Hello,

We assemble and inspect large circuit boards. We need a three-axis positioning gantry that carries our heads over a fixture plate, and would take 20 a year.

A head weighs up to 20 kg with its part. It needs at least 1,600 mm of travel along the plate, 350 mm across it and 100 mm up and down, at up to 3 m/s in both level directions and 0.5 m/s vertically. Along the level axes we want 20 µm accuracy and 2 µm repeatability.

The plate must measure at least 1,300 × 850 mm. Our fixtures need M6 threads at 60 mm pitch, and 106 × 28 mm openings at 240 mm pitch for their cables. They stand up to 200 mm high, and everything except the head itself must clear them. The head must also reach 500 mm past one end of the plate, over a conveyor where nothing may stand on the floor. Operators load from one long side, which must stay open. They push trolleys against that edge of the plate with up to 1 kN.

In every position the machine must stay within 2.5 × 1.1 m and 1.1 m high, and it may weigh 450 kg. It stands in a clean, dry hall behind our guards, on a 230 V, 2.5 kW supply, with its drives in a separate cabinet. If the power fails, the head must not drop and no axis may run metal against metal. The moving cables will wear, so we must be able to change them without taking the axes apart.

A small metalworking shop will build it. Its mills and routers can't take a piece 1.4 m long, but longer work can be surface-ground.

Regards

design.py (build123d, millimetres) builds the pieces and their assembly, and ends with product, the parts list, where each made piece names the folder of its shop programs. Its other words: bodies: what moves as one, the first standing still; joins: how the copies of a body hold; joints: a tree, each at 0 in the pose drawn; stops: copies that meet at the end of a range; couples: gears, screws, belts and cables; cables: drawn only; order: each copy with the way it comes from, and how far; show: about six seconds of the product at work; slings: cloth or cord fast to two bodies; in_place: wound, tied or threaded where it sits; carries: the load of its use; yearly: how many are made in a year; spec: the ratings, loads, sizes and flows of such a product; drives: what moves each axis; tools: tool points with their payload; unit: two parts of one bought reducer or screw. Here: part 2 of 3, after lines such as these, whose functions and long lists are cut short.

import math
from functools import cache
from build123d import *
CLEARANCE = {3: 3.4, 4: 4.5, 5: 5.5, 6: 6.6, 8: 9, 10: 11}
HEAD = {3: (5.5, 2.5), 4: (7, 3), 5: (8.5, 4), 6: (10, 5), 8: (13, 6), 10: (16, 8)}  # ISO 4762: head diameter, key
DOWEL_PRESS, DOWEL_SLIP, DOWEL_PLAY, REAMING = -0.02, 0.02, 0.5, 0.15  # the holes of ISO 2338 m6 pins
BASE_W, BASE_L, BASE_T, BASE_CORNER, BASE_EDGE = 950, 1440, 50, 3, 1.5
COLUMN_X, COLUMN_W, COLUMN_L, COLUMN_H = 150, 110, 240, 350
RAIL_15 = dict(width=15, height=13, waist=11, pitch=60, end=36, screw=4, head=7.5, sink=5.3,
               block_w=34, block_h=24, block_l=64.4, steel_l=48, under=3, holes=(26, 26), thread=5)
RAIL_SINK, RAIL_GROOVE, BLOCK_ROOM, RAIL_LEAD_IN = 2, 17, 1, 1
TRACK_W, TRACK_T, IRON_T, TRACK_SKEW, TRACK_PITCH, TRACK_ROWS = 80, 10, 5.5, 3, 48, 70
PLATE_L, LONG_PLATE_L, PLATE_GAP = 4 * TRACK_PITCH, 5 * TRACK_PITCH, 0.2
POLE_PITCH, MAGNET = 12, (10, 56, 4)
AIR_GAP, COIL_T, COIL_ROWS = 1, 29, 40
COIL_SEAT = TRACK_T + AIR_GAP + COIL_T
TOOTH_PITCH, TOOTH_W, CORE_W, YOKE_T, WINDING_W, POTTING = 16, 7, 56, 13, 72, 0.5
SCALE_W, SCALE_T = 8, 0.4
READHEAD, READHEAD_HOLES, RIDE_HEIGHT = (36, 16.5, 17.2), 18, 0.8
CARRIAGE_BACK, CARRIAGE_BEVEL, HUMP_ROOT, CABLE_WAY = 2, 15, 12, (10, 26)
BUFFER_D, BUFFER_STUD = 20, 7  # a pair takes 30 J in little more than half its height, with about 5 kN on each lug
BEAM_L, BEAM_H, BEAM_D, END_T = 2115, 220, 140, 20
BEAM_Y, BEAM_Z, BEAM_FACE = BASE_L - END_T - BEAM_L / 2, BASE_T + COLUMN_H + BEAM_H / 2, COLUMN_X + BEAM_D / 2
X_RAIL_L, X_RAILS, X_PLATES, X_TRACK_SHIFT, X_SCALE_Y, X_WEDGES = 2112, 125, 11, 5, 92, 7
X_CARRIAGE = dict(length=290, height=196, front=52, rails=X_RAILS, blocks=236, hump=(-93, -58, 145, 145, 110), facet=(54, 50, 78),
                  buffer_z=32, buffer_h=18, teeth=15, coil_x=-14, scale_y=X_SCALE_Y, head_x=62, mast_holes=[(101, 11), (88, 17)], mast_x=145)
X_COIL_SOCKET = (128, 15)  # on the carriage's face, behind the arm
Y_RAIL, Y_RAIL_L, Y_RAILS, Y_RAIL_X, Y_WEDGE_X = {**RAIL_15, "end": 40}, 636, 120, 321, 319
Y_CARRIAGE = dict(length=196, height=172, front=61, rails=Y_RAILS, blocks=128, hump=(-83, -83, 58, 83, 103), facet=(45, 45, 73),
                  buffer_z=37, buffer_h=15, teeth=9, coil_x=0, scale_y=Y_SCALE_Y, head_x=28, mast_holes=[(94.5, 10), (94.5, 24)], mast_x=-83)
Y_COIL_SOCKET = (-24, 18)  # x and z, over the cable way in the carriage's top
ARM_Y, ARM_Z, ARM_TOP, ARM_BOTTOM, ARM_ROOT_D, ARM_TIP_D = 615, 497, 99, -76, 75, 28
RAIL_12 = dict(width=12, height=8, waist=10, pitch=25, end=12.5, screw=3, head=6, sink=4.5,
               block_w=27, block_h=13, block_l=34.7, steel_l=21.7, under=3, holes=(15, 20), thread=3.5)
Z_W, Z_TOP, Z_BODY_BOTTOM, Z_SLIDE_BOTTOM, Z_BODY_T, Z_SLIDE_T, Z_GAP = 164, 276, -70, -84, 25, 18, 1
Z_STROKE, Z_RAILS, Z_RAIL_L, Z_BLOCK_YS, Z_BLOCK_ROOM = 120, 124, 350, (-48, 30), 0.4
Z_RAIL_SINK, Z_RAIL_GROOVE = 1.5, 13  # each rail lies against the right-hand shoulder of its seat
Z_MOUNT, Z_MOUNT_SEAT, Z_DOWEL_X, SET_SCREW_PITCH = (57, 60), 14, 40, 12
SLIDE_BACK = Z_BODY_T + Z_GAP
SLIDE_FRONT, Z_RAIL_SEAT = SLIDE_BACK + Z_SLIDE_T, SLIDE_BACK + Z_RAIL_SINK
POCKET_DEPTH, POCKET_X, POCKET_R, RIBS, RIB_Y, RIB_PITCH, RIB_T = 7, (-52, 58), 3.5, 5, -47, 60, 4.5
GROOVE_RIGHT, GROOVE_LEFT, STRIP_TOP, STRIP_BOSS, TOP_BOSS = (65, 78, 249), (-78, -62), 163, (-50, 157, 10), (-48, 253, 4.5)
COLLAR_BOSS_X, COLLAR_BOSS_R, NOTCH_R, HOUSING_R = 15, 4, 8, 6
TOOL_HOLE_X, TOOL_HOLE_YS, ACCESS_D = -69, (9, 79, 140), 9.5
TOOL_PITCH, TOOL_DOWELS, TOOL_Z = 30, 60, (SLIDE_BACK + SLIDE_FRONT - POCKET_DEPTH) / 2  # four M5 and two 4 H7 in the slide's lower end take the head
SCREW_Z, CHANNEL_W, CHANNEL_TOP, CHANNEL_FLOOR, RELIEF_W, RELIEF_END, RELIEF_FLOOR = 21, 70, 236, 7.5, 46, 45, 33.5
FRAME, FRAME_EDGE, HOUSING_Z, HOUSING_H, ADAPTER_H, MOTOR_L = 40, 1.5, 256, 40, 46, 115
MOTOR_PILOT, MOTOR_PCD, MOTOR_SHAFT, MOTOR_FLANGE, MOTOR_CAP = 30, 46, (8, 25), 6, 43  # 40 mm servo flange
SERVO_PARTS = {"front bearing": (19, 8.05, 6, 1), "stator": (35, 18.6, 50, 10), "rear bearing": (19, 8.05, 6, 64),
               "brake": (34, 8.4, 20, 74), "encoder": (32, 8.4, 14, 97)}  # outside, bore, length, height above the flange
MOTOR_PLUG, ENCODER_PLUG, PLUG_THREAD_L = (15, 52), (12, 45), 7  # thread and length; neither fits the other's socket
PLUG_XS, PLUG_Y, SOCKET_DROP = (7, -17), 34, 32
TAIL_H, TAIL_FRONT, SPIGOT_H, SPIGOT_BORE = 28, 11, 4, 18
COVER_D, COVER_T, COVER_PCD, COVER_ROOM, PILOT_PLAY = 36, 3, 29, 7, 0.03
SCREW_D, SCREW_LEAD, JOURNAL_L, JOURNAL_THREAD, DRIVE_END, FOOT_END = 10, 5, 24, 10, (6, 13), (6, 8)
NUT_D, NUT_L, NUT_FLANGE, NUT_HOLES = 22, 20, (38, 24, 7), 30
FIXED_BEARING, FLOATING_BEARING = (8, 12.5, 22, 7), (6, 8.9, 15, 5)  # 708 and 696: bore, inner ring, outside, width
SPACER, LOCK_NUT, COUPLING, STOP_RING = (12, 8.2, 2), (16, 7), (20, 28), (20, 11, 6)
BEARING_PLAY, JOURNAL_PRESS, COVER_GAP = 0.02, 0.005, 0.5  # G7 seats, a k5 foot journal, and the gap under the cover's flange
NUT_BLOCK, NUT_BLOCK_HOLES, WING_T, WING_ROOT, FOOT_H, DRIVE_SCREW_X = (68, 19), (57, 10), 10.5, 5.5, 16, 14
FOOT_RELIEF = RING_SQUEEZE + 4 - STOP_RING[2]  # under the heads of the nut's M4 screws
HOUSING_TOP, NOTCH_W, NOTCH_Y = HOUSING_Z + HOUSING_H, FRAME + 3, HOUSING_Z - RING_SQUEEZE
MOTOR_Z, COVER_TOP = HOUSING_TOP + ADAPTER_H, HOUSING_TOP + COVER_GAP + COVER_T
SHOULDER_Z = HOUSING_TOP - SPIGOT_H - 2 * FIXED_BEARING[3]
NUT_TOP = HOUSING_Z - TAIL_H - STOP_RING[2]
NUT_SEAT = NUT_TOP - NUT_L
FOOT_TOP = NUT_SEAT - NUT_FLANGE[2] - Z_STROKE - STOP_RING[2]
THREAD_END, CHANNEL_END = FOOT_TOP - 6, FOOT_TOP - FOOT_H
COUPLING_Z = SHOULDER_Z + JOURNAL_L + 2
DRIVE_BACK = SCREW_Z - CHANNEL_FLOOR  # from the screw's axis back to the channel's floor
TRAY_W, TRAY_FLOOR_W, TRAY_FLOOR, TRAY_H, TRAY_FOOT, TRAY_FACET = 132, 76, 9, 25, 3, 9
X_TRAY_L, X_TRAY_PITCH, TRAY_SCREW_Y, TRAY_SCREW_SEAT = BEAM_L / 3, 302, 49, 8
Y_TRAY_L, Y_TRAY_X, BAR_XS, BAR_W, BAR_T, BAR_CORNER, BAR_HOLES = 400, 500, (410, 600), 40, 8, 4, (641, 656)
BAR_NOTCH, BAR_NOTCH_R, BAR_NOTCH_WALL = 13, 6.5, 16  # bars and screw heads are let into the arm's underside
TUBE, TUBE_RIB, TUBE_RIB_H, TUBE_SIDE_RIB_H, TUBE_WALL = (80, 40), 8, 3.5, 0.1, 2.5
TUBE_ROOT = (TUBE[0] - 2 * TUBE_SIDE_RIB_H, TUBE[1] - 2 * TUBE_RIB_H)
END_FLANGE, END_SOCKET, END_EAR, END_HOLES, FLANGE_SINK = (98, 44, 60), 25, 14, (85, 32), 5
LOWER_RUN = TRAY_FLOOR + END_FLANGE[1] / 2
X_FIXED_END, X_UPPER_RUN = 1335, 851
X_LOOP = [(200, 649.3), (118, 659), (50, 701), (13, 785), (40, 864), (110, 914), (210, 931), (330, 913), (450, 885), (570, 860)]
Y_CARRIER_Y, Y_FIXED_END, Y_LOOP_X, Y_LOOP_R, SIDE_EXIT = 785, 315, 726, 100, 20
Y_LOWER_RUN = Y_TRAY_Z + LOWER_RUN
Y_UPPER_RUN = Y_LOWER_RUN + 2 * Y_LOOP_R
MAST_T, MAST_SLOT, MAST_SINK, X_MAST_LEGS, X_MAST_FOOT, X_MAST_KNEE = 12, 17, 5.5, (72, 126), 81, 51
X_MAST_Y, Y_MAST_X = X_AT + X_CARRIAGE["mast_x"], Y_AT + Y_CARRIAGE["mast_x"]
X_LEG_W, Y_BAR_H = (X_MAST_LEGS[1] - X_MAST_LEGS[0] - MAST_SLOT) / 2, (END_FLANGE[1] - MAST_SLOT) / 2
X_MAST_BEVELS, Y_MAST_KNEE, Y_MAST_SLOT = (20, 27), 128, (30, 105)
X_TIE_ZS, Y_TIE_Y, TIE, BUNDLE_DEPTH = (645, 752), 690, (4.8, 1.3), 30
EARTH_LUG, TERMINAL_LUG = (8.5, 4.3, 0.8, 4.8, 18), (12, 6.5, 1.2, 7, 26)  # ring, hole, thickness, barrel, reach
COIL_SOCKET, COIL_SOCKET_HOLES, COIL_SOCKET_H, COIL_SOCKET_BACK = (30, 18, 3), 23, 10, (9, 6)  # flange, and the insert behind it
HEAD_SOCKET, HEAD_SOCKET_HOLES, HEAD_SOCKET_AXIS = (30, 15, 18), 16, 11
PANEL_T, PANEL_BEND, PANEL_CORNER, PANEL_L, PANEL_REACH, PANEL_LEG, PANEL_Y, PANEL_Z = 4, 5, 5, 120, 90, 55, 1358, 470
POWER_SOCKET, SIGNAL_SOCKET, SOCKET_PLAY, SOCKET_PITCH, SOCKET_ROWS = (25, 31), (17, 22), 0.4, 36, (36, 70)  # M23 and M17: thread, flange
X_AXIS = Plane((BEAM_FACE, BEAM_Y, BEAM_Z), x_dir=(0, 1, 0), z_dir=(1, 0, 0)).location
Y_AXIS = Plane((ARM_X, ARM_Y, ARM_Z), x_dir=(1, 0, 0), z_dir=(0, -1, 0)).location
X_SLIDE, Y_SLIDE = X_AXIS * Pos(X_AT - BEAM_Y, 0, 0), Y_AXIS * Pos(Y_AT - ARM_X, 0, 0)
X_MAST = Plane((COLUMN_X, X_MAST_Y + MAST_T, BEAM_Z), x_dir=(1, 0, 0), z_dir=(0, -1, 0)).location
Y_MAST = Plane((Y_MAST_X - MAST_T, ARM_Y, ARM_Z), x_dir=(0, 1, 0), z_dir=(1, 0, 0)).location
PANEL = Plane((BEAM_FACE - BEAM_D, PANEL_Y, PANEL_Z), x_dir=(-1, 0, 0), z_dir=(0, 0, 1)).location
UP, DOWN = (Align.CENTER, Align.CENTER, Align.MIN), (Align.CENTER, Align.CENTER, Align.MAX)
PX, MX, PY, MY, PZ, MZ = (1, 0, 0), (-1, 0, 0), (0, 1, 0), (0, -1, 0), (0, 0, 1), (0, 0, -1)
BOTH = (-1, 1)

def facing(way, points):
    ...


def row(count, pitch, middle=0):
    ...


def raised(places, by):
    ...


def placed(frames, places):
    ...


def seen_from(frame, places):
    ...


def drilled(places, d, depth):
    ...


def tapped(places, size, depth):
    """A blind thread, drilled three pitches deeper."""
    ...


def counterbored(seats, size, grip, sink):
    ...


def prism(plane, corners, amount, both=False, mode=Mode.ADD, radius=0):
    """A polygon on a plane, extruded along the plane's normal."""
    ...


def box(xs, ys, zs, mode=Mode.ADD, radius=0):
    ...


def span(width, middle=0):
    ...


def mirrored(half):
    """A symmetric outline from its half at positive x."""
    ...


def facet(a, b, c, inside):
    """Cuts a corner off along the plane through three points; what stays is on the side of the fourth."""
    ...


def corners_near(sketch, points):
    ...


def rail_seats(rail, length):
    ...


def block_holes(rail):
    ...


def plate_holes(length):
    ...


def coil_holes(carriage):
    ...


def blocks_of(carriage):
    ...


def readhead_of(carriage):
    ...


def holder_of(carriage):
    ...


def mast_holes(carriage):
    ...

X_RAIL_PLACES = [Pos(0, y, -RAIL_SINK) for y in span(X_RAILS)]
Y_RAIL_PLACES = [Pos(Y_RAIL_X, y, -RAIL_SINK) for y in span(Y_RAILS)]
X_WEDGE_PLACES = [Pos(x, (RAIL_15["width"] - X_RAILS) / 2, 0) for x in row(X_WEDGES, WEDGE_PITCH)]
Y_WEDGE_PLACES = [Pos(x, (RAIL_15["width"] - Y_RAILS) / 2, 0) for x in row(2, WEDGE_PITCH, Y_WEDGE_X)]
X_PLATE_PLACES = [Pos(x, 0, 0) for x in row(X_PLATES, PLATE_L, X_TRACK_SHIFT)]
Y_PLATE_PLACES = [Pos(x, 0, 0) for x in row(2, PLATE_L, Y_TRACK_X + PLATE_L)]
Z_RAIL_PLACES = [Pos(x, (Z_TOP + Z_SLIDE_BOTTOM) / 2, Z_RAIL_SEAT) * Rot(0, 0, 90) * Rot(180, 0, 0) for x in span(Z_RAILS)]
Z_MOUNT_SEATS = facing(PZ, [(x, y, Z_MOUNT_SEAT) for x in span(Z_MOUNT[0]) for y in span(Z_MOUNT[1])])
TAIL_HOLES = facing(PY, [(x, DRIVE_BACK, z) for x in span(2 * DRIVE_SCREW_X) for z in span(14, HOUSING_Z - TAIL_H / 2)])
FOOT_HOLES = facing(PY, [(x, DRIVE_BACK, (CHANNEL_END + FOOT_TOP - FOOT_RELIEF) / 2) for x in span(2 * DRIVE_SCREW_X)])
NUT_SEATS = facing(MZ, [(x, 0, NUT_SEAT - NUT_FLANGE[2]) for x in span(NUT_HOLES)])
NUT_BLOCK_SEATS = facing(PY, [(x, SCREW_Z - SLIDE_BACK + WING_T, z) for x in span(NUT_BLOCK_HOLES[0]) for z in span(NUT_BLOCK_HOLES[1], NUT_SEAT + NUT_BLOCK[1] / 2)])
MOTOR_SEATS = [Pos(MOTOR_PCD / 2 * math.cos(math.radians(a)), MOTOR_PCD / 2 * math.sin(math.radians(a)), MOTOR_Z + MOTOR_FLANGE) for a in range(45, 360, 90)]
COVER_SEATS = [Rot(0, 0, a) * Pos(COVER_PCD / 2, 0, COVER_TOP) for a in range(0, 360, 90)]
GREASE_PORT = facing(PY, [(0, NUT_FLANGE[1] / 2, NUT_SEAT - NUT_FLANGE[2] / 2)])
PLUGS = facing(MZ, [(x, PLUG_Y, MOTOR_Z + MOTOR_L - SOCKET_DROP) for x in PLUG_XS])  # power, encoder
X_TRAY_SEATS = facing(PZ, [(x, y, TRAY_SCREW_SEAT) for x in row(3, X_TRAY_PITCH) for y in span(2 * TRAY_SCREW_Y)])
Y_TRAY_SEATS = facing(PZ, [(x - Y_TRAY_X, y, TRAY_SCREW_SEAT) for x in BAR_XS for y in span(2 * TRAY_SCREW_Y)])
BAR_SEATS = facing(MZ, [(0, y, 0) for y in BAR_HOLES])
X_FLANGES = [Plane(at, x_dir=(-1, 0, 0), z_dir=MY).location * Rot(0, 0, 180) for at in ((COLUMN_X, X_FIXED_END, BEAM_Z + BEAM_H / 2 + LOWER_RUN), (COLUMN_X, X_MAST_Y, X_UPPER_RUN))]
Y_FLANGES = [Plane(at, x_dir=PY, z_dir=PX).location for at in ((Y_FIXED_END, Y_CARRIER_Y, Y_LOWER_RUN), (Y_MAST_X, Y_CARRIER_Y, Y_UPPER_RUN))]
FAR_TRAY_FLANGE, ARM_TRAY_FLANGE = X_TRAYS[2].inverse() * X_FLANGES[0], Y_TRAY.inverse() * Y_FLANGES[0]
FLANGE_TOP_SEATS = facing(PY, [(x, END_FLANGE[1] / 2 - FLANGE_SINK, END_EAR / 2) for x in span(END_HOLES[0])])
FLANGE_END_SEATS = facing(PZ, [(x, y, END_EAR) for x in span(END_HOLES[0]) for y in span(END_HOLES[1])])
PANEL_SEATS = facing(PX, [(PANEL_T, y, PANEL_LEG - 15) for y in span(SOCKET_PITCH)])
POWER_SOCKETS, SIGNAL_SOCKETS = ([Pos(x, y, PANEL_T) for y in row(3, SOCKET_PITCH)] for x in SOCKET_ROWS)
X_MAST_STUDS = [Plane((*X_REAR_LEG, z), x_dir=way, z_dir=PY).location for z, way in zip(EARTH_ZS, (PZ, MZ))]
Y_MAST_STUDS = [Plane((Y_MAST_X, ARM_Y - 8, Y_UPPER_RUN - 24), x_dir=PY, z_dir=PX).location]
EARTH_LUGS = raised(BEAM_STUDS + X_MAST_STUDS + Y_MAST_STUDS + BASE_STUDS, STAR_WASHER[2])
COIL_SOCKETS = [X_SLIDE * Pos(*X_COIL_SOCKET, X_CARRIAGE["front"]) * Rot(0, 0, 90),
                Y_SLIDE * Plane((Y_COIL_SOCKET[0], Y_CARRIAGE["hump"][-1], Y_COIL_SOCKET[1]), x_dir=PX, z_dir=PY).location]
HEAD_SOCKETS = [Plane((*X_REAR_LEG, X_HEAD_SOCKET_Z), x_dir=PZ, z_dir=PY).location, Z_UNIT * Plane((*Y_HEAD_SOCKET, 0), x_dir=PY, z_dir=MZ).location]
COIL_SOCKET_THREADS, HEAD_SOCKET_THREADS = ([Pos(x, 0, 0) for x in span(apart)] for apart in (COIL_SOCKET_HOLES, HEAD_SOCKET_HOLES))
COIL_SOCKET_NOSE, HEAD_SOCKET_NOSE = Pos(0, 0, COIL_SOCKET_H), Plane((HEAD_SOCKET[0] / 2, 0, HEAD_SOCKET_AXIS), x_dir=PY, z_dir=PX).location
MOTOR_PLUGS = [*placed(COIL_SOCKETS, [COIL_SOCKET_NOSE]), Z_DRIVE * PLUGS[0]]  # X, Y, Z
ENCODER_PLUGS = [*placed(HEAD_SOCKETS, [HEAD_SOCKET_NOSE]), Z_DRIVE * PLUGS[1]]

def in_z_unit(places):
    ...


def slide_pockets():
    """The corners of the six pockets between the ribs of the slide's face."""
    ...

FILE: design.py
def make_z_slide():
    with BuildPart() as slide:
        box(span(Z_W), (Z_SLIDE_BOTTOM, Z_TOP), (SLIDE_BACK, SLIDE_FRONT))
        with BuildSketch(Plane.XY.offset(SLIDE_FRONT)) as face:
            for corners in slide_pockets():
                Polygon(*corners, align=None)
            with Locations((0, Z_TOP)):  # the collar round the notch
                RectangleRounded(NOTCH_W + 2 * RIB_T, 2 * (Z_TOP - NOTCH_Y + RIB_T), NOTCH_R + RIB_T, mode=Mode.SUBTRACT)
            for *at, r in (STRIP_BOSS, TOP_BOSS, *[(x, NOTCH_Y - RIB_T, COLLAR_BOSS_R) for x in span(2 * COLLAR_BOSS_X)]):
                with Locations(tuple(at)):
                    Circle(r, mode=Mode.SUBTRACT)
            with Locations((GROOVE_RIGHT[0], Z_SLIDE_BOTTOM + RIB_T)):
                Rectangle(GROOVE_RIGHT[1] - GROOVE_RIGHT[0], GROOVE_RIGHT[2] - Z_SLIDE_BOTTOM - RIB_T, align=Align.MIN)
            with Locations((GROOVE_LEFT[0], STRIP_TOP)):
                Rectangle(GROOVE_LEFT[1] - GROOVE_LEFT[0], Z_TOP - RIB_T - STRIP_TOP, align=Align.MIN)
            fillet(sharp_corners(face), POCKET_R)
        extrude(amount=-POCKET_DEPTH, mode=Mode.SUBTRACT)
        box(span(NOTCH_W), (NOTCH_Y, Z_TOP + 20), (SLIDE_BACK, SLIDE_FRONT), Mode.SUBTRACT, radius=NOTCH_R)
        for x in span(Z_RAILS, (RAIL_12["width"] - Z_RAIL_GROOVE) / 2):
            box(span(Z_RAIL_GROOVE, x), (Z_SLIDE_BOTTOM, Z_TOP), (SLIDE_BACK, Z_RAIL_SEAT), Mode.SUBTRACT)
        box(span(RELIEF_W), (RELIEF_END, Z_TOP + 20), (SLIDE_BACK, RELIEF_FLOOR), Mode.SUBTRACT, radius=6.5)
        drilled(raised(Z_MOUNT_SEATS, SLIDE_FRONT - Z_MOUNT_SEAT), ACCESS_D, Z_SLIDE_T)
        tapped(facing(PZ, [(TOOL_HOLE_X, y, SLIDE_FRONT) for y in TOOL_HOLE_YS]), 5, 10)
        tapped(facing(MY, [(x, Z_SLIDE_BOTTOM, TOOL_Z) for x in row(4, TOOL_PITCH)]), 5, 12)
        drilled(facing(MY, [(x, Z_SLIDE_BOTTOM, TOOL_Z) for x in span(TOOL_DOWELS)]), 4 + DOWEL_SLIP, 9)
        tapped(raised(placed(Z_RAIL_PLACES, rail_seats(RAIL_12, Z_RAIL_L)), RAIL_12["sink"] - RAIL_12["height"]), 3, 6)
        tapped(in_z_unit(raised(NUT_BLOCK_SEATS, -WING_T)), 4, 7)
    return slide.part


def sharp_corners(sketch):
    def sharp(vertex, edges):
        ways = [edge % (0 if (edge @ 0 - Vector(vertex)).length < 1e-4 else 1) for edge in edges if edge.distance_to(vertex) < 1e-4]
        return ways[0].cross(ways[-1]).length > 0.05

    return [vertex for face in sketch.faces() for vertex in face.vertices() if sharp(vertex, face.edges())]


def square_post(z, height):
    with BuildSketch(Plane.XY.offset(z)) as square:
        Rectangle(FRAME, FRAME)
        chamfer(square.vertices(), FRAME_EDGE)
    extrude(square.sketch, height)


def make_bearing_housing():
    """Holds the screw's pair of angular contact bearings. Its tail is screwed into the body's slot."""
    with BuildPart() as housing:
        square_post(HOUSING_Z, HOUSING_H)
        with BuildSketch(Plane.XZ.offset(TAIL_FRONT)) as corners:  # rounded like the slide's notch
            with Locations((0, HOUSING_Z)):
                Rectangle(FRAME, HOUSING_R, align=(Align.CENTER, Align.MIN))
                RectangleRounded(FRAME, HOUSING_H, HOUSING_R, align=(Align.CENTER, Align.MIN), mode=Mode.SUBTRACT)
        extrude(corners.sketch, FRAME, dir=MY, mode=Mode.SUBTRACT)
        box(span(FRAME), (-TAIL_FRONT, DRIVE_BACK), (HOUSING_Z - TAIL_H, HOUSING_Z))
        drilled([Pos(0, 0, HOUSING_TOP)], FIXED_BEARING[2] + BEARING_PLAY, HOUSING_TOP - SHOULDER_Z)
        drilled([Pos(0, 0, SHOULDER_Z)], SPIGOT_BORE, 3)
        drilled([Pos(0, 0, SHOULDER_Z)], SCREW_D + 2, HOUSING_H + TAIL_H)
        chamfer(housing.edges().filter_by(GeomType.CIRCLE).sort_by(Axis.Z)[-1], 0.5)
        tapped(raised(COVER_SEATS, HOUSING_TOP - COVER_TOP), 3, 6.5)
        tapped(raised(MOTOR_SEATS, -MOTOR_FLANGE - ADAPTER_H), 4, 10)
        tapped(TAIL_HOLES, 4, 10.5)
    return housing.part


def make_bearing_cover():
    """Drawn with its spigot up. The spigot clamps the bearings' outer rings, the flange stands clear of the housing, and its rim pilots the motor adapter.
    Its screws are tightened crosswise to 0.5 N m, with thread locker."""
    with BuildPart() as cover:
        shaft([(COVER_D - PILOT_PLAY, 0, COVER_T), (FIXED_BEARING[2] - BEARING_PLAY, COVER_T, COVER_T + COVER_GAP + SPIGOT_H)])
        chamfer(cover.edges().filter_by(GeomType.CIRCLE).sort_by(Axis.Z)[-1], 0.3)
        Hole(SPIGOT_BORE / 2)
        with PolarLocations(COVER_PCD / 2, len(COVER_SEATS)):
            Hole(CLEARANCE[3] / 2)
    return cover.part


def make_motor_adapter():
    """Encloses the coupling, and stands on the housing face to face. Two holes in its back reach the coupling's screws."""
    with BuildPart() as adapter:
        square_post(HOUSING_TOP, ADAPTER_H)
        drilled([Pos(0, 0, MOTOR_Z)], MOTOR_PILOT, ADAPTER_H)
        drilled(facing(MZ, [(0, 0, HOUSING_TOP)]), COVER_D, COVER_ROOM)
        mouths = adapter.edges().filter_by(GeomType.CIRCLE).sort_by(Axis.Z)
        chamfer([mouths[0], mouths[-1]], 0.5)
        drilled(raised(MOTOR_SEATS, -MOTOR_FLANGE), CLEARANCE[4], ADAPTER_H)
        drilled(facing(PY, [(6.5, FRAME / 2, z) for z in span(COUPLING[1] - 8, COUPLING_Z + COUPLING[1] / 2)]), 5.5, 14)
    return adapter.part


def make_nut_block():
    """It stands on the ball nut's flange, and its two wings are screwed to the slide."""
    end, neck, front, back = NUT_BLOCK[0] / 2, NUT_FLANGE[0] / 2, SCREW_Z - SLIDE_BACK, DRIVE_BACK - 0.7
    with BuildPart() as block:
        with BuildSketch(Plane.XY.offset(NUT_SEAT)) as outline:
            Polygon(*mirrored([(end, front), (end, front + WING_T), (neck, front + WING_T), (neck, back)]), align=None)
            fillet(corners_near(outline, [(side * neck, front + WING_T) for side in BOTH]), WING_ROOT)
        extrude(amount=NUT_BLOCK[1])
        drilled([Pos(0, 0, NUT_TOP)], NUT_D + 0.05, NUT_L)
        tapped(raised(NUT_SEATS, -NUT_FLANGE[2]), 4, 11)
        drilled(NUT_BLOCK_SEATS, CLEARANCE[4], WING_T)
    return block.part


def make_foot_block():
    """Guides the screw's lower end; the bearing's outer ring is free to slide in it. It stands on the slot's end, which takes a knock on the lower stop."""
    with BuildPart() as block:
        box(span(FRAME), (-TAIL_FRONT, DRIVE_BACK), (CHANNEL_END, FOOT_TOP - FOOT_RELIEF))
        box(span(STOP_RING[0] + 2), (-TAIL_FRONT, DRIVE_BACK), (CHANNEL_END, FOOT_TOP))
        drilled(facing(MZ, [(0, 0, CHANNEL_END)]), FLOATING_BEARING[2] + BEARING_PLAY, THREAD_END + 1 - CHANNEL_END)
        drilled([Pos(0, 0, FOOT_TOP)], SCREW_D + 2, FOOT_H)
        chamfer(block.edges().filter_by(GeomType.CIRCLE).sort_by(Axis.Z)[0], 0.5)
        tapped(FOOT_HOLES, 4, 10.5)
    return block.part


def ring(outside, bore, height):
    with BuildPart() as piece:
        Cylinder(outside / 2, height, align=UP)
        Hole(bore / 2)
    return piece.part


def make_bearing_spacer():
    return ring(*SPACER)


def make_stop_ring():
    return ring(*STOP_RING)


# ---- Trays, masts and the connector bracket
def tray_section():
    side, peak = TRAY_W / 2, TRAY_FLOOR_W / 2 + TRAY_H - TRAY_FLOOR
    return mirrored([(side - TRAY_FOOT, 0), (side, TRAY_FOOT), (side, TRAY_H), (peak, TRAY_H), (TRAY_FLOOR_W / 2, TRAY_FLOOR)])


def flange_seat(flange):
    return span(END_FLANGE[2] + 18, (flange * Pos(0, 0, END_FLANGE[2] / 2)).position.X)


def tray(length, seats, free_end=0, flange=None):
    """A trough for a cable carrier; flange is the place of the carrier's fixed end, where the slopes are cut away."""
    with BuildPart() as trough:
        prism(Plane.YZ, tray_section(), length / 2, both=True)
        if free_end:
            for side in BOTH:
                x, y = free_end * length / 2, side * TRAY_W / 2
                facet((x - free_end * TRAY_FACET, y, TRAY_H), (x, y - side * TRAY_FACET, TRAY_H), (x, y, TRAY_H - TRAY_FACET), (0, 0, 0))
        if flange:
            box(flange_seat(flange), span(END_FLANGE[0] + 1), (TRAY_FLOOR, TRAY_H), Mode.SUBTRACT, radius=8.5)
            drilled(raised(placed([flange], FLANGE_TOP_SEATS), FLANGE_SINK - END_FLANGE[1]), 4, TRAY_FLOOR)
        counterbored(seats, 5, TRAY_SCREW_SEAT, TRAY_H)
    return trough.part


def make_near_tray():
    return tray(X_TRAY_L - 0.4, X_TRAY_SEATS, -1)


def make_middle_tray():
    return tray(X_TRAY_L - 0.4, X_TRAY_SEATS)


def make_far_tray():
    return tray(X_TRAY_L - 0.4, X_TRAY_SEATS, 1, FAR_TRAY_FLANGE)


def make_arm_tray():
    return tray(Y_TRAY_L, Y_TRAY_SEATS, 1, ARM_TRAY_FLANGE)


BAR_SPAN = (ARM_Y + BAR_NOTCH_WALL + 1, Y_CARRIER_Y + TRAY_SCREW_Y + 11)


def make_tray_bar():
    with BuildPart() as bar:
        box(span(BAR_W), BAR_SPAN, (0, BAR_T), radius=BAR_CORNER)
        drilled(BAR_SEATS, CLEARANCE[5], BAR_T)
        drilled(facing(PZ, [(0, y, BAR_T) for y in span(2 * TRAY_SCREW_Y, Y_CARRIER_Y)]), 5, BAR_T)
    return bar.part


def mast(frame, corners, hollow_corners, slot, flange, seats, lugs, window):
    """A slotted plate that holds a carrier's moving end; the cables pass through a window in its head, or stay in front of it."""
    with BuildPart() as plate:
        with BuildSketch() as outline:
            Polygon(*corners, align=None)
            fillet(corners_near(outline, hollow_corners), 8)
            for a, b in zip(slot, slot[1:]):
                SlotCenterPoint(((a[0] + b[0]) / 2, (a[1] + b[1]) / 2), b, MAST_SLOT, mode=Mode.SUBTRACT)
            if window:
                with Locations(tuple((frame.inverse() * flange).position)[:2]):
                    SlotOverall(*bore_of_tube(), mode=Mode.SUBTRACT)
        extrude(amount=MAST_T, dir=PZ)
        drilled(seen_from(frame, raised(placed([flange], FLANGE_END_SEATS), -END_EAR)), 4, MAST_T)
        counterbored(seen_from(frame, raised(seats, MAST_T - MAST_SINK)), 5, MAST_T, MAST_SINK)
        tapped(seen_from(frame, lugs), 4, 7.8)
    return plate.part


def make_x_mast():
    (rear, front), (low, high), tail = X_MAST_LEGS, span(END_FLANGE[1], X_UPPER_RUN - BEAM_Z), -END_FLANGE[0] / 2
    knee, middle, (heel, throat) = high - X_MAST_KNEE, (rear + front) / 2, X_MAST_BEVELS
    hollow = [(rear - throat, low), (rear, low - throat)]
    corners = [(rear, X_MAST_FOOT), (front - heel, X_MAST_FOOT), (front, X_MAST_FOOT + heel), (front, knee), (front - X_MAST_KNEE, high), (tail, high), (tail, low), *hollow]
    slot = [(middle, X_MAST_FOOT + 40), (middle, knee - 10), (middle - 35, knee + 25)]
    with BuildPart() as plate:
        add(mast(X_MAST, corners, hollow, slot, X_FLANGES[1], placed([X_SLIDE], mast_holes(X_CARRIAGE)), X_MAST_STUDS, window=True))
        tapped(seen_from(X_MAST, placed(HEAD_SOCKETS[:1], HEAD_SOCKET_THREADS)), 3, 8)
    return plate.part


def make_y_mast():
    (low, high), foot, front = span(END_FLANGE[1], Y_UPPER_RUN - ARM_Z), Y_CARRIAGE["height"] / 2, CARRIAGE_BEVEL - Y_CARRIAGE["front"]
    tail, knee = Y_CARRIER_Y - ARM_Y + END_FLANGE[0] / 2, ARM_TOP + 12
    hollow = [(low - knee - CARRIAGE_BACK, low), (-CARRIAGE_BACK, knee)]
    corners = [(front, foot), (-CARRIAGE_BACK, foot), *hollow[::-1], (tail, low), (tail, high), (front + high - Y_MAST_KNEE, high), (front, Y_MAST_KNEE)]
    slot = [(x, (low + high) / 2) for x in Y_MAST_SLOT]
    return mast(Y_MAST, corners, hollow, slot, Y_FLANGES[1], placed([Y_SLIDE], mast_holes(Y_CARRIAGE)), Y_MAST_STUDS, window=False)


def make_connector_bracket():
    with BuildPart() as bracket:
        with BuildSketch(Plane.XZ) as section:
            Polygon((0, 0), (PANEL_REACH, 0), (PANEL_REACH, PANEL_T), (PANEL_T, PANEL_T), (PANEL_T, PANEL_LEG), (0, PANEL_LEG), align=None)
            fillet(corners_near(section, [(PANEL_T, PANEL_T)]), PANEL_BEND)
            fillet(corners_near(section, [(0, 0)]), PANEL_BEND + PANEL_T)
        extrude(amount=PANEL_L / 2, both=True)
        fillet(bracket.edges().filter_by(Axis.Z).group_by(Axis.X)[-1] + bracket.edges().filter_by(Axis.X).group_by(Axis.Z)[-1], PANEL_CORNER)
        drilled(PANEL_SEATS, CLEARANCE[6], PANEL_T)
        drilled(POWER_SOCKETS, POWER_SOCKET[0] + SOCKET_PLAY, PANEL_T)
        drilled(SIGNAL_SOCKETS, SIGNAL_SOCKET[0] + SOCKET_PLAY, PANEL_T)
    return bracket.part


# ---- Bought: screws and pins
def key_socket(z, key, depth):
    with BuildSketch(Plane.XY.offset(z)) as hexagon:
        RegularPolygon(key / 2, 6, major_radius=False)
    extrude(hexagon.sketch, -depth, mode=Mode.SUBTRACT)


@cache
def cap_screw(size, length):
    with BuildPart() as screw:
        Cylinder(HEAD[size][0] / 2, size, align=UP)
        Cylinder(size / 2, length, align=DOWN)
        ends = screw.edges().filter_by(GeomType.CIRCLE).sort_by(Axis.Z)
        chamfer([ends[0], ends[-1]], 0.1 * size)
        key_socket(size, HEAD[size][1], 0.55 * size)
    return screw.part


@cache
def make_button_screw():
    with BuildPart() as screw:
        with BuildSketch(Plane.XZ):
            with BuildLine():
                Polyline((4.75, 0.4), (4.75, 0), (2.5, 0), (2.5, -15.4), (1.9, -16), (0, -16), (0, 2.75), (1.9, 2.75))
                RadiusArc((1.9, 2.75), (4.75, 0.4), 5.3)
            make_face()
        revolve(axis=Axis.Z)
        key_socket(2.75, 3, 1.6)
    return screw.part


def make_set_screw():
    with BuildPart() as screw:
        Cylinder(1.5, 6, align=DOWN)
        chamfer(screw.edges().sort_by(Axis.Z)[0], 0.35)
        key_socket(0, 1.5, 2)
    return screw.part


@cache
def dowel(d, length):
    with BuildPart() as pin:
        Cylinder(d / 2, length, align=UP)
        chamfer(pin.edges().filter_by(GeomType.CIRCLE), 0.1 * d)
    return pin.part


def make_diamond_pin():
    """The second of two pins. Its head is relieved along x, the line to the first, so it clocks the piece and leaves the pitch free."""
    with BuildPart() as pin:
        add(dowel(6, 16))
        with BuildSketch(Plane.XY.offset(8)):
            Circle(4)
            Polygon((2.2, 0), (0, 4), (-2.2, 0), (0, -4), align=None, mode=Mode.SUBTRACT)
        extrude(amount=8, mode=Mode.SUBTRACT)
    return pin.part


# ---- Bought: guides
def rail_bar(rail, length, play=0, mode=Mode.ADD):
    w, n, h = rail["width"] / 2 + play, rail["waist"] / 2 + play, rail["height"]
    prism(Plane.YZ, mirrored([(w, -play), (w, 0.45 * h), (n, 0.58 * h), (n, 0.68 * h), (w, 0.8 * h), (w, 0.95 * h + play), (w - 0.05 * h, h + play)]), length / 2, both=True, mode=mode)


def guide_rail(rail, length):
    with BuildPart() as bar:
        rail_bar(rail, length)
        end, top = length / 2, rail["height"]
        prism(Plane.XZ, mirrored([(end, 0), (end, top - RAIL_LEAD_IN), (end - RAIL_LEAD_IN, top)]), rail["width"], both=True, mode=Mode.INTERSECT)
        drilled(rail_seats(rail, length), rail["screw"] + 0.5, rail["height"])
        drilled(raised(rail_seats(rail, length), rail["sink"]), rail["head"], rail["sink"])
    return bar.part


def guide_block(rail):
    with BuildPart() as block:
        box(span(rail["steel_l"]), span(rail["block_w"]), (rail["under"], rail["block_h"]))
        chamfer(block.edges().filter_by(Axis.X).group_by(Axis.Z)[-1], 0.5)
        rail_bar(rail, rail["block_l"], 0.1, Mode.SUBTRACT)
        drilled(block_holes(rail), rail["screw"], rail["thread"])
    return block.part


def guide_end_caps(rail):
    """The ball returns and wipers at both ends of a block."""
    with BuildPart() as caps:
        for side in BOTH:
            box(sorted((side * rail["steel_l"] / 2, side * rail["block_l"] / 2)), span(rail["block_w"] - 1), (rail["under"], rail["block_h"] - 0.7))
        chamfer(caps.edges().filter_by(Axis.X).group_by(Axis.Z)[-1], 1)
        rail_bar(rail, rail["block_l"], 0.1, Mode.SUBTRACT)
        drilled([Plane((side * rail["block_l"] / 2, 0, (rail["height"] + rail["block_h"]) / 2), z_dir=(side, 0, 0)).location for side in BOTH], rail["screw"] - 1, 3)  # grease ports
    return caps.part


# ---- Bought: linear motors and encoders
def skewed(length, width, x=0):
    shift = width / 2 * math.tan(math.radians(TRACK_SKEW))
    return [(x - length / 2 - shift, -width / 2), (x + length / 2 - shift, -width / 2), (x + length / 2 + shift, width / 2), (x - length / 2 + shift, width / 2)]

def back_iron(length):
    with BuildPart() as iron:
        prism(Plane.XY, skewed(length - PLATE_GAP, TRACK_W), IRON_T)
        drilled(raised(plate_holes(length), IRON_T), CLEARANCE[5], IRON_T)
    return iron.part


@cache
def magnets(length):
    with BuildPart() as poles:
        with BuildSketch(Plane.XY.offset(IRON_T)):
            for x in row(length // POLE_PITCH, POLE_PITCH):
                Polygon(*skewed(*MAGNET[:2], x), align=None)
        extrude(amount=MAGNET[2])
    return poles.part


def magnet_cover(length):
    with BuildPart() as cover:
        prism(Plane.XY.offset(IRON_T), skewed(length - PLATE_GAP, TRACK_W), TRACK_T - IRON_T)
        add(magnets(length), mode=Mode.SUBTRACT)
        drilled(raised(plate_holes(length), TRACK_T), 11, TRACK_T)
    return cover.part


def teeth_of(carriage):
    return row(carriage["teeth"], TOOTH_PITCH, carriage["coil_x"])


def coil_core(carriage):
    with BuildPart() as core:
        box(span(carriage["teeth"] * TOOTH_PITCH, carriage["coil_x"]), span(CORE_W), (COIL_SEAT - YOKE_T, COIL_SEAT))
        with Locations(*[(x, 0, COIL_SEAT - YOKE_T) for x in teeth_of(carriage)]):
            Box(TOOTH_W, CORE_W, COIL_T - YOKE_T - POTTING, align=DOWN)
        drilled(coil_holes(carriage), 5, 12)
    return core.part


def coil_windings(carriage):
    with BuildPart() as windings:
        with BuildSketch(Plane.XY.offset(COIL_SEAT - YOKE_T)):
            with Locations(*[(x, 0) for x in teeth_of(carriage)]):
                RectangleRounded(TOOTH_PITCH - 1, WINDING_W, 5)
                Rectangle(TOOTH_W, CORE_W, mode=Mode.SUBTRACT)
        extrude(amount=YOKE_T + 2 - COIL_T)
    return windings.part


def coil_length(carriage):
    return carriage["teeth"] * TOOTH_PITCH + 4


def coil_potting(carriage):
    core, windings = coil_core(carriage), coil_windings(carriage)
    with BuildPart() as potting:
        box(span(coil_length(carriage), carriage["coil_x"]), span(TRACK_W), (COIL_SEAT - COIL_T, COIL_SEAT))
        box(span(carriage["teeth"] * TOOTH_PITCH, carriage["coil_x"]), span(CORE_W), (COIL_SEAT - YOKE_T, COIL_SEAT), Mode.SUBTRACT)
        add(core, mode=Mode.SUBTRACT)
        add(windings, mode=Mode.SUBTRACT)
    return potting.part


def scale_tape(length):
    with BuildPart() as tape:
        Box(length, SCALE_W, SCALE_T, align=UP)
    return tape.part


READHEAD_THREADS = facing(PY, [(x, READHEAD[1] / 2, 0) for x in span(READHEAD_HOLES)])


def make_readhead():
    with BuildPart() as head:
        Box(*READHEAD)
        chamfer(head.edges().filter_by(Axis.Z), 1)
        drilled(READHEAD_THREADS, 3, 6)
    return head.part


def buffer(height):
    with BuildPart() as bumper:
        Cylinder(BUFFER_D / 2, height, align=UP)
        fillet(bumper.edges().sort_by(Axis.Z)[-1], min(height - 1, 8))
        Cylinder(2.5, BUFFER_STUD, align=DOWN)
    return bumper.part


# ---- Bought: the Z drive
def shaft(steps, mode=Mode.ADD):
    for d, low, high in steps:
        with Locations((0, 0, low)):
            Cylinder(d / 2, high - low, align=UP, mode=mode)


def make_ball_screw():
    drive, groove = SHOULDER_Z + JOURNAL_L, THREAD_END - FLOATING_BEARING[3]
    with BuildPart() as screw:
        shaft([(FOOT_END[0], THREAD_END - FOOT_END[1], groove - 0.8), (5.7, groove - 0.8, groove), (FOOT_END[0] + JOURNAL_PRESS, groove, THREAD_END), (8.5, THREAD_END, THREAD_END + 1),
               (SCREW_D, THREAD_END + 1, SHOULDER_Z), (FIXED_BEARING[0], SHOULDER_Z, drive), (DRIVE_END[0], drive, drive + DRIVE_END[1])])
        ends = screw.edges().filter_by(GeomType.CIRCLE).sort_by(Axis.Z)
        chamfer([ends[0], ends[-1]], 0.5)
    return screw.part


def make_ball_nut():
    with BuildPart() as nut:
        shaft([(NUT_FLANGE[0], NUT_SEAT - NUT_FLANGE[2], NUT_SEAT), (NUT_D, NUT_SEAT, NUT_TOP)])
        box(span(NUT_FLANGE[0]), span(NUT_FLANGE[1]), (0, NUT_TOP), Mode.INTERSECT)
        chamfer(nut.edges().sort_by(Axis.Z)[-1], 0.8)
        drilled([Pos(0, 0, NUT_TOP)], SCREW_D + 0.2, NUT_L + NUT_FLANGE[2])
        drilled(NUT_SEATS, CLEARANCE[4], NUT_FLANGE[2])
        drilled(GREASE_PORT, 4, 1.5)  # a flush nipple and its duct
        drilled(GREASE_PORT, 1.5, NUT_FLANGE[1] / 2)
    return nut.part


def inner_ring(bearing):
    return ring(bearing[1], bearing[0], bearing[3])


def outer_ring(bearing):
    """With its balls and seals."""
    return ring(bearing[2], bearing[1] + 0.1, bearing[3])


def make_lock_nut():
    with BuildPart() as nut:
        Cylinder(LOCK_NUT[0] / 2, LOCK_NUT[1], align=UP)
        Box(14, LOCK_NUT[0], LOCK_NUT[1], align=UP, mode=Mode.INTERSECT)
        Hole(FIXED_BEARING[0] / 2)
    return nut.part


def make_circlip():
    """DIN 471, 6 x 0.7."""
    with BuildPart() as clip:
        with BuildSketch():
            with Locations((0, 0.25)):
                Circle(3.9)
            with Locations((0, -3.4)):
                RectangleRounded(6.3, 3.2, 1)
            Circle(2.85, mode=Mode.SUBTRACT)
            Rectangle(1.5, 6, align=(Align.CENTER, Align.MAX), mode=Mode.SUBTRACT)
            with Locations((-1.95, -3.8), (1.95, -3.8)):
                Circle(0.6, mode=Mode.SUBTRACT)
        extrude(amount=0.7)
    return clip.part


def make_coupling():
    d, length = COUPLING
    with BuildPart() as coupling:
        shaft([(d, 0, 9), (d - 4, 9, length - 9), (d, length - 9, length)] + [(d - 1, z - 0.6, z + 0.6) for z in row(4, 2.4, length / 2)])
        shaft([(DRIVE_END[0], 0, 9), (d - 6, 9, length - 9), (MOTOR_SHAFT[0], length - 9, length)], Mode.SUBTRACT)
        for zs in ((0, 8), (length - 8, length)):  # each hub is slit and has its clamp screw
            box((0, d), span(0.8), zs, Mode.SUBTRACT)
            drilled(facing(PY, [(6.5, d / 2, sum(zs) / 2)]), 4, 6)
    return coupling.part


def make_servo_housing():
    cap, top = MOTOR_Z + MOTOR_L - MOTOR_CAP, MOTOR_Z + MOTOR_L
    corners = [(x, y) for x in span(FRAME) for y in span(FRAME)]
    with BuildPart() as motor:
        square_post(MOTOR_Z, MOTOR_FLANGE)
        with BuildSketch(Plane.XY.offset(MOTOR_Z + MOTOR_FLANGE)):
            Rectangle(FRAME - 1, FRAME - 1)
            with Locations(*corners):
                RectangleRounded(15.5, 15.5, 4, mode=Mode.SUBTRACT)
        extrude(amount=cap - MOTOR_Z - MOTOR_FLANGE)
        with BuildSketch(Plane.XY.offset(cap)):  # cover of brake and encoder
            Rectangle(FRAME, FRAME)
            with Locations(*corners):
                Circle(7.5, mode=Mode.SUBTRACT)
        extrude(amount=MOTOR_CAP)
        chamfer(motor.edges().group_by(Axis.Z)[-1], 1)
        shaft([(MOTOR_PILOT - 0.02, MOTOR_Z - 2.5, MOTOR_Z)])
        box((PLUG_XS[1] + 5, PLUG_XS[0] + 5), (FRAME / 2 - 1, PLUG_Y), (top - 18, top - 3))  # angled twin socket
        for place, (thread, _) in zip(PLUGS, (MOTOR_PLUG, ENCODER_PLUG)):
            with Locations(place):
                Cylinder(thread / 2 + 1, SOCKET_DROP - 3, align=DOWN)
                Cylinder(thread / 2, PLUG_THREAD_L, align=UP)
        drilled(MOTOR_SEATS, CLEARANCE[4], MOTOR_FLANGE)
        shaft([(MOTOR_SHAFT[0] + 1, MOTOR_Z - 3, top - 4)] + [(d, MOTOR_Z + z, MOTOR_Z + z + length) for d, _, length, z in SERVO_PARTS.values()], Mode.SUBTRACT)
    return motor.part


def servo_part(name):
    *size, z = SERVO_PARTS[name]
    return Pos(0, 0, MOTOR_Z + z) * ring(*size)


def make_servo_rotor():
    _, bore, length, z = SERVO_PARTS["stator"]
    with BuildPart() as rotor:
        shaft([(MOTOR_SHAFT[0], MOTOR_Z - MOTOR_SHAFT[1], MOTOR_Z + MOTOR_L - 6), (bore - 0.6, MOTOR_Z + z + 4, MOTOR_Z + z + length - 4)])
        chamfer(rotor.edges().sort_by(Axis.Z)[0], 0.5)
    return rotor.part


def cable_plug(size):
    thread, length = size
    with BuildPart() as plug:
        shaft([(thread + 3, 0, 16), (thread, 16, length - 10), (thread + 1, length - 10, length)])
        chamfer(plug.edges().sort_by(Axis.Z)[-1], 2)
        shaft([(thread, 0, PLUG_THREAD_L + 1.5)], Mode.SUBTRACT)
    return plug.part


def make_coil_socket():
    with BuildPart() as socket:
        box(span(COIL_SOCKET[0]), span(COIL_SOCKET[1]), (0, COIL_SOCKET[2]), radius=3)
        shaft([(COIL_SOCKET_BACK[0], -COIL_SOCKET_BACK[1], 0), (MOTOR_PLUG[0] + 1, 0, COIL_SOCKET_H), (MOTOR_PLUG[0], 0, COIL_SOCKET_H + PLUG_THREAD_L)])
        drilled(raised(COIL_SOCKET_THREADS, COIL_SOCKET[2]), CLEARANCE[3], COIL_SOCKET[2])
    return socket.part


def make_readhead_socket():
    """It is moulded on to the readhead's lead, which enters from -x."""
    with BuildPart() as socket:
        box(span(HEAD_SOCKET[0]), span(HEAD_SOCKET[1]), (0, HEAD_SOCKET[2]))
        chamfer(socket.edges().filter_by(Axis.X), 2)
        with Locations(HEAD_SOCKET_NOSE):
            Cylinder(ENCODER_PLUG[0] / 2, PLUG_THREAD_L, align=UP)
        drilled(raised(HEAD_SOCKET_THREADS, HEAD_SOCKET[2]), CLEARANCE[3], HEAD_SOCKET[2])
    return socket.part


# ---- Bought: cable carriers and connectors
def bore_of_tube():
    return tuple(size - 2 * TUBE_WALL for size in TUBE_ROOT)


def oval(width, height):
    with BuildSketch() as section:
        SlotOverall(width, height)
    return section.wire()


def corrugated_tube(path):
    """An oval tube along a path in the XZ plane. Its ribs run out into a smooth band along each side."""
    count = 4 * round(path.length / TUBE_RIB / 2)
    stations = [Plane(path @ (k / count), x_dir=PY, z_dir=path % (k / count)) for k in range(count + 1)]
    crest, root, bore = oval(*TUBE), oval(*TUBE_ROOT), oval(*bore_of_tube())
    outside = [station * (root if k % 2 else crest) for k, station in enumerate(stations)]
    inside = [station * bore for station in stations[::4]]
    walls = [face for rings in (outside, inside) for face in Shell.make_loft(rings, ruled=True).faces()]
    return Solid(Shell(walls + [Face(outside[k], [inside[k]]) for k in (0, -1)]))


TUBE_START = END_FLANGE[2] - END_SOCKET
X_LOWER_RUN = BEAM_Z + BEAM_H / 2 + LOWER_RUN


@cache
def x_carrier_path():
    """As (y, z) along the beam: out of the fixed flange, down onto the tray, round the loop and into the moving flange."""
    fixed, moving, lying = (X_FIXED_END - END_FLANGE[2], X_LOWER_RUN), (X_MAST_Y - END_FLANGE[2], X_UPPER_RUN), (X_FIXED_END - 250, X_LOOP[0][1])
    with BuildLine(Plane.XZ) as path:
        Line((fixed[0] + END_SOCKET, fixed[1]), fixed)
        Spline(fixed, lying, tangents=(MX, MX), tangent_scalars=(1, 1))
        Line(lying, X_LOOP[0])
        Spline(*X_LOOP, moving, tangents=(MX, PX), tangent_scalars=(1, 1))
        Line(moving, (moving[0] + END_SOCKET, moving[1]))
    return path.wire()


@cache
def y_carrier_path():
    with BuildLine(Plane.XZ) as path:
        Line((Y_FIXED_END + TUBE_START, Y_LOWER_RUN), (Y_LOOP_X, Y_LOWER_RUN))
        ThreePointArc((Y_LOOP_X, Y_LOWER_RUN), (Y_LOOP_X + Y_LOOP_R, Y_LOWER_RUN + Y_LOOP_R), (Y_LOOP_X, Y_UPPER_RUN))
        Line((Y_LOOP_X, Y_UPPER_RUN), (Y_MAST_X + TUBE_START, Y_UPPER_RUN))
    return path.wire()


X_CARRIER, Y_CARRIER = Pos(COLUMN_X, 0, 0) * Rot(0, 0, 90), Pos(0, Y_CARRIER_Y, 0)


def carrier_flange(side_exit=False):
    """It is screwed on by its end face or by its side, and the tube snaps into it from +z."""
    width, height, length = END_FLANGE
    with BuildPart() as flange:
        prism(Plane.XZ, mirrored([(width / 2, 0), (width / 2, TUBE_START), (TUBE[0] / 2 + 3, length)]), height / 2, both=True)
        for x in BOTH:
            for y in BOTH:
                box(sorted((x * (END_HOLES[0] / 2 - 4.5), x * width)), sorted((y * (END_HOLES[1] / 2 - 4), y * height)), (END_EAR, length), Mode.SUBTRACT)
        with BuildSketch():
            SlotOverall(*bore_of_tube())
        extrude(amount=length, mode=Mode.SUBTRACT)
        with BuildSketch(Plane.XY.offset(TUBE_START)):
            SlotOverall(TUBE[0] + 0.1, TUBE[1] + 0.1)
        extrude(amount=END_SOCKET, mode=Mode.SUBTRACT)
        with BuildSketch(Plane.XY.offset(TUBE_START + 1.5 * TUBE_RIB)):  # a ridge catches between two of the tube's ribs
            SlotOverall(TUBE[0] + 2, TUBE[1] + 2)
            SlotOverall(TUBE[0] + 0.4, TUBE[1] - TUBE_RIB_H, mode=Mode.SUBTRACT)
        extrude(amount=1, both=True)
        if side_exit:
            box((-width, 0), span(SIDE_EXIT), (0, TUBE_START), Mode.SUBTRACT)
        else:
            counterbored(FLANGE_TOP_SEATS, 4, height, FLANGE_SINK)
        drilled(FLANGE_END_SEATS, CLEARANCE[4], END_EAR)
        for side in BOTH[side_exit:]:
            drilled(facing((side, 0, 0), [(side * width / 2, 0, END_EAR / 2)]), 5, 3)
    return flange.part


def cable_tie(width, depth):
    """Drawn tight round a bar and the cables beside it, width by depth inside."""
    with BuildPart() as tie:
        with BuildSketch():
            RectangleRounded(width + 2 * TIE[1], depth + 2 * TIE[1], TIE[1])
            Rectangle(width, depth, mode=Mode.SUBTRACT)
        extrude(amount=TIE[0] / 2, both=True)
        with Locations((0, depth / 2, 0)):
            Box(7, 5.5, 7, align=(Align.CENTER, Align.MIN, Align.CENTER))
    return tie.part


def panel_socket(size):
    """The machine's cable enters its shell from +z; the cabinet's plug comes from -z."""
    thread, flange = size
    with BuildPart() as socket:
        shaft([(thread - 2, -24, -12), (thread, -12, 0), (flange, 0, 3), (thread - 1, 3, 30), (thread - 6, 30, 40)])
        shaft([(thread - 6, -24, -14)], Mode.SUBTRACT)
        box(span(2), (thread / 2 - 4.5, thread / 2 - 2), (-24, -14))  # key
    return socket.part


def panel_nut(size):
    with BuildPart() as nut:
        with BuildSketch():
            RegularPolygon((size[0] + 5) / 2, 6, major_radius=False)
            Circle(size[0] / 2, mode=Mode.SUBTRACT)
        extrude(amount=-4)
    return nut.part


def barrel_of(lug):
    """Where the wire leaves a ring terminal."""
    return lug[4], 0, lug[3] / 2 + 0.1


def ring_terminal(lug):
    ring_d, hole, thickness, barrel, reach = lug
    with BuildPart() as terminal:
        with BuildSketch():
            Circle(ring_d / 2)
            Rectangle(0.6 * reach, barrel - 0.8, align=(Align.MIN, Align.CENTER))
            Circle(hole / 2, mode=Mode.SUBTRACT)
        extrude(amount=thickness)
        with Locations(barrel_of(lug)):
            Cylinder(barrel / 2, reach / 2 + 1, rotation=(0, 90, 0), align=DOWN)
    return terminal.part


def toothed_washer(size):
    """Its teeth bite through the anodising; they are drawn flat"""
    outside, bore, thickness = size
    with BuildPart() as washer:
        with BuildSketch():
            Circle(outside / 2)
            Circle(bore / 2, mode=Mode.SUBTRACT)
            with PolarLocations(outside / 2, 8):
                Rectangle(1.8, 1.2, mode=Mode.SUBTRACT)
        extrude(amount=-thickness)
    return washer.part


# ---- Where the copies stand
RAIL_SEATS = {"X": placed(placed([X_AXIS], X_RAIL_PLACES), rail_seats(RAIL_15, X_RAIL_L)), "Y": placed(placed([Y_AXIS], Y_RAIL_PLACES), rail_seats(Y_RAIL, Y_RAIL_L))}
WEDGES = placed([X_AXIS], X_WEDGE_PLACES) + placed([Y_AXIS], Y_WEDGE_PLACES)
PLATES = placed([X_AXIS], X_PLATE_PLACES) + placed([Y_AXIS], Y_PLATE_PLACES)
CARRIAGES = ((X_SLIDE, X_CARRIAGE), (Y_SLIDE, Y_CARRIAGE))
BLOCKS = [frame * place for frame, size in CARRIAGES for place in blocks_of(size)]
HOLDERS = [frame * holder_of(size) for frame, size in CARRIAGES]
X_TIES = [Pos(COLUMN_X + (X_MAST_LEGS[1] + sum(X_MAST_LEGS) / 2 + MAST_SLOT / 2) / 2, X_MAST_Y + (MAST_T + BUNDLE_DEPTH) / 2, z) for z in X_TIE_ZS]
Y_TIE = Plane((Y_MAST_X + (BUNDLE_DEPTH - MAST_T) / 2, Y_TIE_Y, Y_UPPER_RUN + (MAST_SLOT + Y_BAR_H) / 2), x_dir=PZ, z_dir=PY).location

# ---- Cables
POWER, FEEDBACK, EARTH = (8, "orange rubber"), (6, "#62ad4c rubber"), (4, "yellow-green rubber")
COIL_LEAD, HEAD_LEAD = (6, "black rubber"), (5, "black rubber")
BEND = 3.1  # diameters
# For each cable: its lane across the X carrier, its place (x, y) in the bundle behind the X mast's leg, its lane across the Y carrier,
# and its place (x, z) in the bundle along the Y mast
WAYS = {"X power": (24, (14, 4.5), None, None), "Y power": (15, (14, 13), 10.5, (17, 4.5)), "Z power": (6, (14, 21.5), 19, (8.5, 4.5)),
        "X feedback": (-2, None, None, None), "Y feedback": (-9, (4.5, 11), -12, (27, 3)), "Z feedback": (-15.5, (4.5, 18), -5, (23, 9)),
        "earth": (-21, (4.5, 25), 26, (2.5, 4.5))}


def point_of(place, *offset):
    return tuple((place * Pos(*offset)).position)


def bent(body, corners, d):
    """A run of straights and bends between its first and last corner, as points with their directions."""
    corners = [Vector(corner) for corner in corners]
    ways = [(b - a).normalized() for a, b in zip(corners, corners[1:])]
    points = [(corners[0], ways[0])]
    for corner, before, after in zip(corners[1:], ways, ways[1:]):
        reach = BEND * d * math.tan(math.radians(before.get_angle(after)) / 2)
        points += [(corner - before * reach, before), (corner + after * reach, after)]
    return [[body, list(point), list(way)] for point, way in points + [(corners[-1], ways[-1])]]


def carried(frame, path, lane, bodies, count):
    """A cable's way through a carrier, from its fixed to its moving end."""
    stations = [frame * Plane(path @ (k / count) + Vector(0, lane, 0), x_dir=PY, z_dir=path % (k / count)).location for k in range(count + 1)]
    return [[bodies[2 * k > count], list(place.position), list(Plane(place).z_dir)] for k, place in enumerate(stations)]


def to_x_mast(name, d, ending):
    """From its socket or stud behind the beam, over the tray's lip and through the X carrier; it leaves the X mast's window toward its ending."""
    rank, lane = list(WAYS).index(name), WAYS[name][0]
    x, turn = COLUMN_X + lane, X_FIXED_END + 64 - 8.5 * rank
    start = (point_of(EARTH_LUGS[1], *barrel_of(EARTH_LUG)) if name == "earth" else point_of(PANEL * (POWER_SOCKETS + SIGNAL_SOCKETS)[rank], 0, 0, 40))
    rear = bent("frame", [start, (*start[:2], start[2] + 22), (min(start[0], BEAM_FACE - BEAM_D - 12), turn, X_LOWER_RUN), (x, turn, X_LOWER_RUN), (x, X_FIXED_END, X_LOWER_RUN)], d)
    window = [(x, X_MAST_Y + MAST_T, X_UPPER_RUN), (x, X_MAST_Y + MAST_T + 32 + 9 * rank, X_UPPER_RUN)]
    return rear + carried(X_CARRIER, x_carrier_path(), -lane, ("frame", "X carriage"), 36) + bent("X carriage", window + ending, d)


def behind_x_mast(name, *zs):
    x, y = WAYS[name][1]
    return [(COLUMN_X + X_MAST_LEGS[1] - X_LEG_W + x, X_MAST_Y + MAST_T + y, z) for z in zs]


def into_y_carrier(name):
    x, y = Y_FIXED_END - 28, Y_CARRIER_Y + WAYS[name][2]
    return [(x + 14, y, BEAM_Z + 65), (x, y, BEAM_Z), (x, y, Y_LOWER_RUN), (Y_FIXED_END, y, Y_LOWER_RUN)]


def to_y_carriage(name, d, ending):
    """Through the Y carrier, out of its flange's side and along the front of the Y mast, whose back passes close by the X mast."""
    lane, (x, z) = WAYS[name][2:]
    y, level = Y_CARRIER_Y + lane, Y_UPPER_RUN + z - 4.5
    along = [(Y_MAST_X + x, at, Y_UPPER_RUN + MAST_SLOT / 2 + z) for at in (Y_TIE_Y + 10, Y_TIE_Y - 22)]
    corners = [(Y_MAST_X + TUBE_START + 15, y, level), (Y_MAST_X + x, y, level), (Y_MAST_X + x, Y_CARRIER_Y - END_FLANGE[0] / 2 - 4, level), *along, *ending]
    return carried(Y_CARRIER, y_carrier_path(), lane, ("X carriage", "Y carriage"), 18)[:-1] + bent("Y carriage", corners, d)


def from_above(point, height):
    return [(*point[:2], height), point]


def cables():
    knee, below = X_TIE_ZS[1] + 30, X_TIE_ZS[0] - 20
    x_power, y_power, z_power = (point_of(plug, 0, 0, MOTOR_PLUG[1]) for plug in MOTOR_PLUGS)
    x_feedback, y_feedback, z_feedback = (point_of(plug, 0, 0, ENCODER_PLUG[1]) for plug in ENCODER_PLUGS)
    beam_out, _, mast_in, mast_out, y_earth, base_in = (point_of(lug, *barrel_of(EARTH_LUG)) for lug in EARTH_LUGS)
    loop = [(x_power[0] + 30, x_power[1] + y, z) for y, z in ((30, below - 45), (0, x_power[2]))]
    runs = [(POWER, to_x_mast("X power", POWER[0], [*behind_x_mast("X power", knee, below), *loop, x_power])),
            (FEEDBACK, to_x_mast("X feedback", FEEDBACK[0], from_above(x_feedback, knee - 30))),
            (EARTH, bent("frame", [beam_out, (base_in[0], beam_out[1], BASE_T + 60), (base_in[0], beam_out[1], base_in[2]), base_in], EARTH[0])),
            (EARTH, to_x_mast("earth", EARTH[0], from_above(mast_in, X_UPPER_RUN + 15))),
            (EARTH, bent("X carriage", [mast_out, (*mast_out[:2], mast_out[2] - 12), *behind_x_mast("earth", X_TIE_ZS[0] + 60, below), *into_y_carrier("earth")], EARTH[0])
             + to_y_carriage("earth", EARTH[0], [(y_earth[0], y_earth[1] + 18, Y_UPPER_RUN + MAST_SLOT / 2), (y_earth[0], y_earth[1] + 18, y_earth[2]), y_earth]))]
    for name, kind, ending in (("Y power", POWER, from_above(y_power, Y_UPPER_RUN + 32)), ("Y feedback", FEEDBACK, from_above(y_feedback, y_feedback[2] + 40)),
                               ("Z power", POWER, from_above(z_power, Y_UPPER_RUN + 95)), ("Z feedback", FEEDBACK, from_above(z_feedback, Y_UPPER_RUN + 150))):
        runs.append((kind, to_x_mast(name, kind[0], behind_x_mast(name, knee, below) + into_y_carrier(name)) + to_y_carriage(name, kind[0], ending)))
    return [{"d": d, "finish": finish, "through": through} for (d, finish), through in runs + short_leads()]


def short_leads():
    """From each coil unit and readhead to its socket."""
    x_back, y_back = (point_of(socket, 0, 0, -COIL_SOCKET_BACK[1]) for socket in COIL_SOCKETS)
    x_coil = [point_of(X_SLIDE, x, X_COIL_SOCKET[1], COIL_SEAT / 2) for x in (X_CARRIAGE["coil_x"] + coil_length(X_CARRIAGE) / 2, X_COIL_SOCKET[0])]
    y_coil = point_of(Y_SLIDE, Y_COIL_SOCKET[0], TRACK_W / 2, Y_COIL_SOCKET[1])
    x_head, y_head = (point_of(frame * readhead_of(size), 0, READHEAD[1] / 2, 0) for frame, size in CARRIAGES)
    x_tail, y_tail = (point_of(socket, -HEAD_SOCKET[0] / 2, 0, HEAD_SOCKET_AXIS) for socket in HEAD_SOCKETS)
    foot = BEAM_Z + X_MAST_FOOT + 6
    round_leg = [(COLUMN_X + X_MAST_LEGS[1] + 4, X_MAST_Y + y, z) for y, z in ((MAST_T + 3, foot), (-24, foot + 12))]
    return [(COIL_LEAD, bent("X carriage", [*x_coil, x_back], COIL_LEAD[0])), (COIL_LEAD, bent("Y carriage", [y_coil, y_back], COIL_LEAD[0])),
            (HEAD_LEAD, bent("X carriage", [x_tail, (*x_tail[:2], foot), *round_leg, *from_above(x_head, X_TIE_ZS[0])], HEAD_LEAD[0])),
            (HEAD_LEAD, bent("Y carriage", [y_tail, (*y_tail[:2], y_tail[2] - 16), *from_above(y_head, y_head[2] + 22)], HEAD_LEAD[0]))]


# ---- Words for the product
def copies(name, first, last=None):
    """copies("Pin", 3) are the first three; copies("Pin", 4, 6) are the next."""
    return [f"{name}-{k}" for k in (range(first, last + 1) if last else range(1, first + 1))]


def made(folder, finish="anodised aluminium", material="aluminium 6061-T6"):
    return {"folder": folder, "material": material, "finish": finish}


def unit(name, material, finish, grams, **more):
    return {"bought": name, "material": material, "finish": finish, "grams": grams, **more}
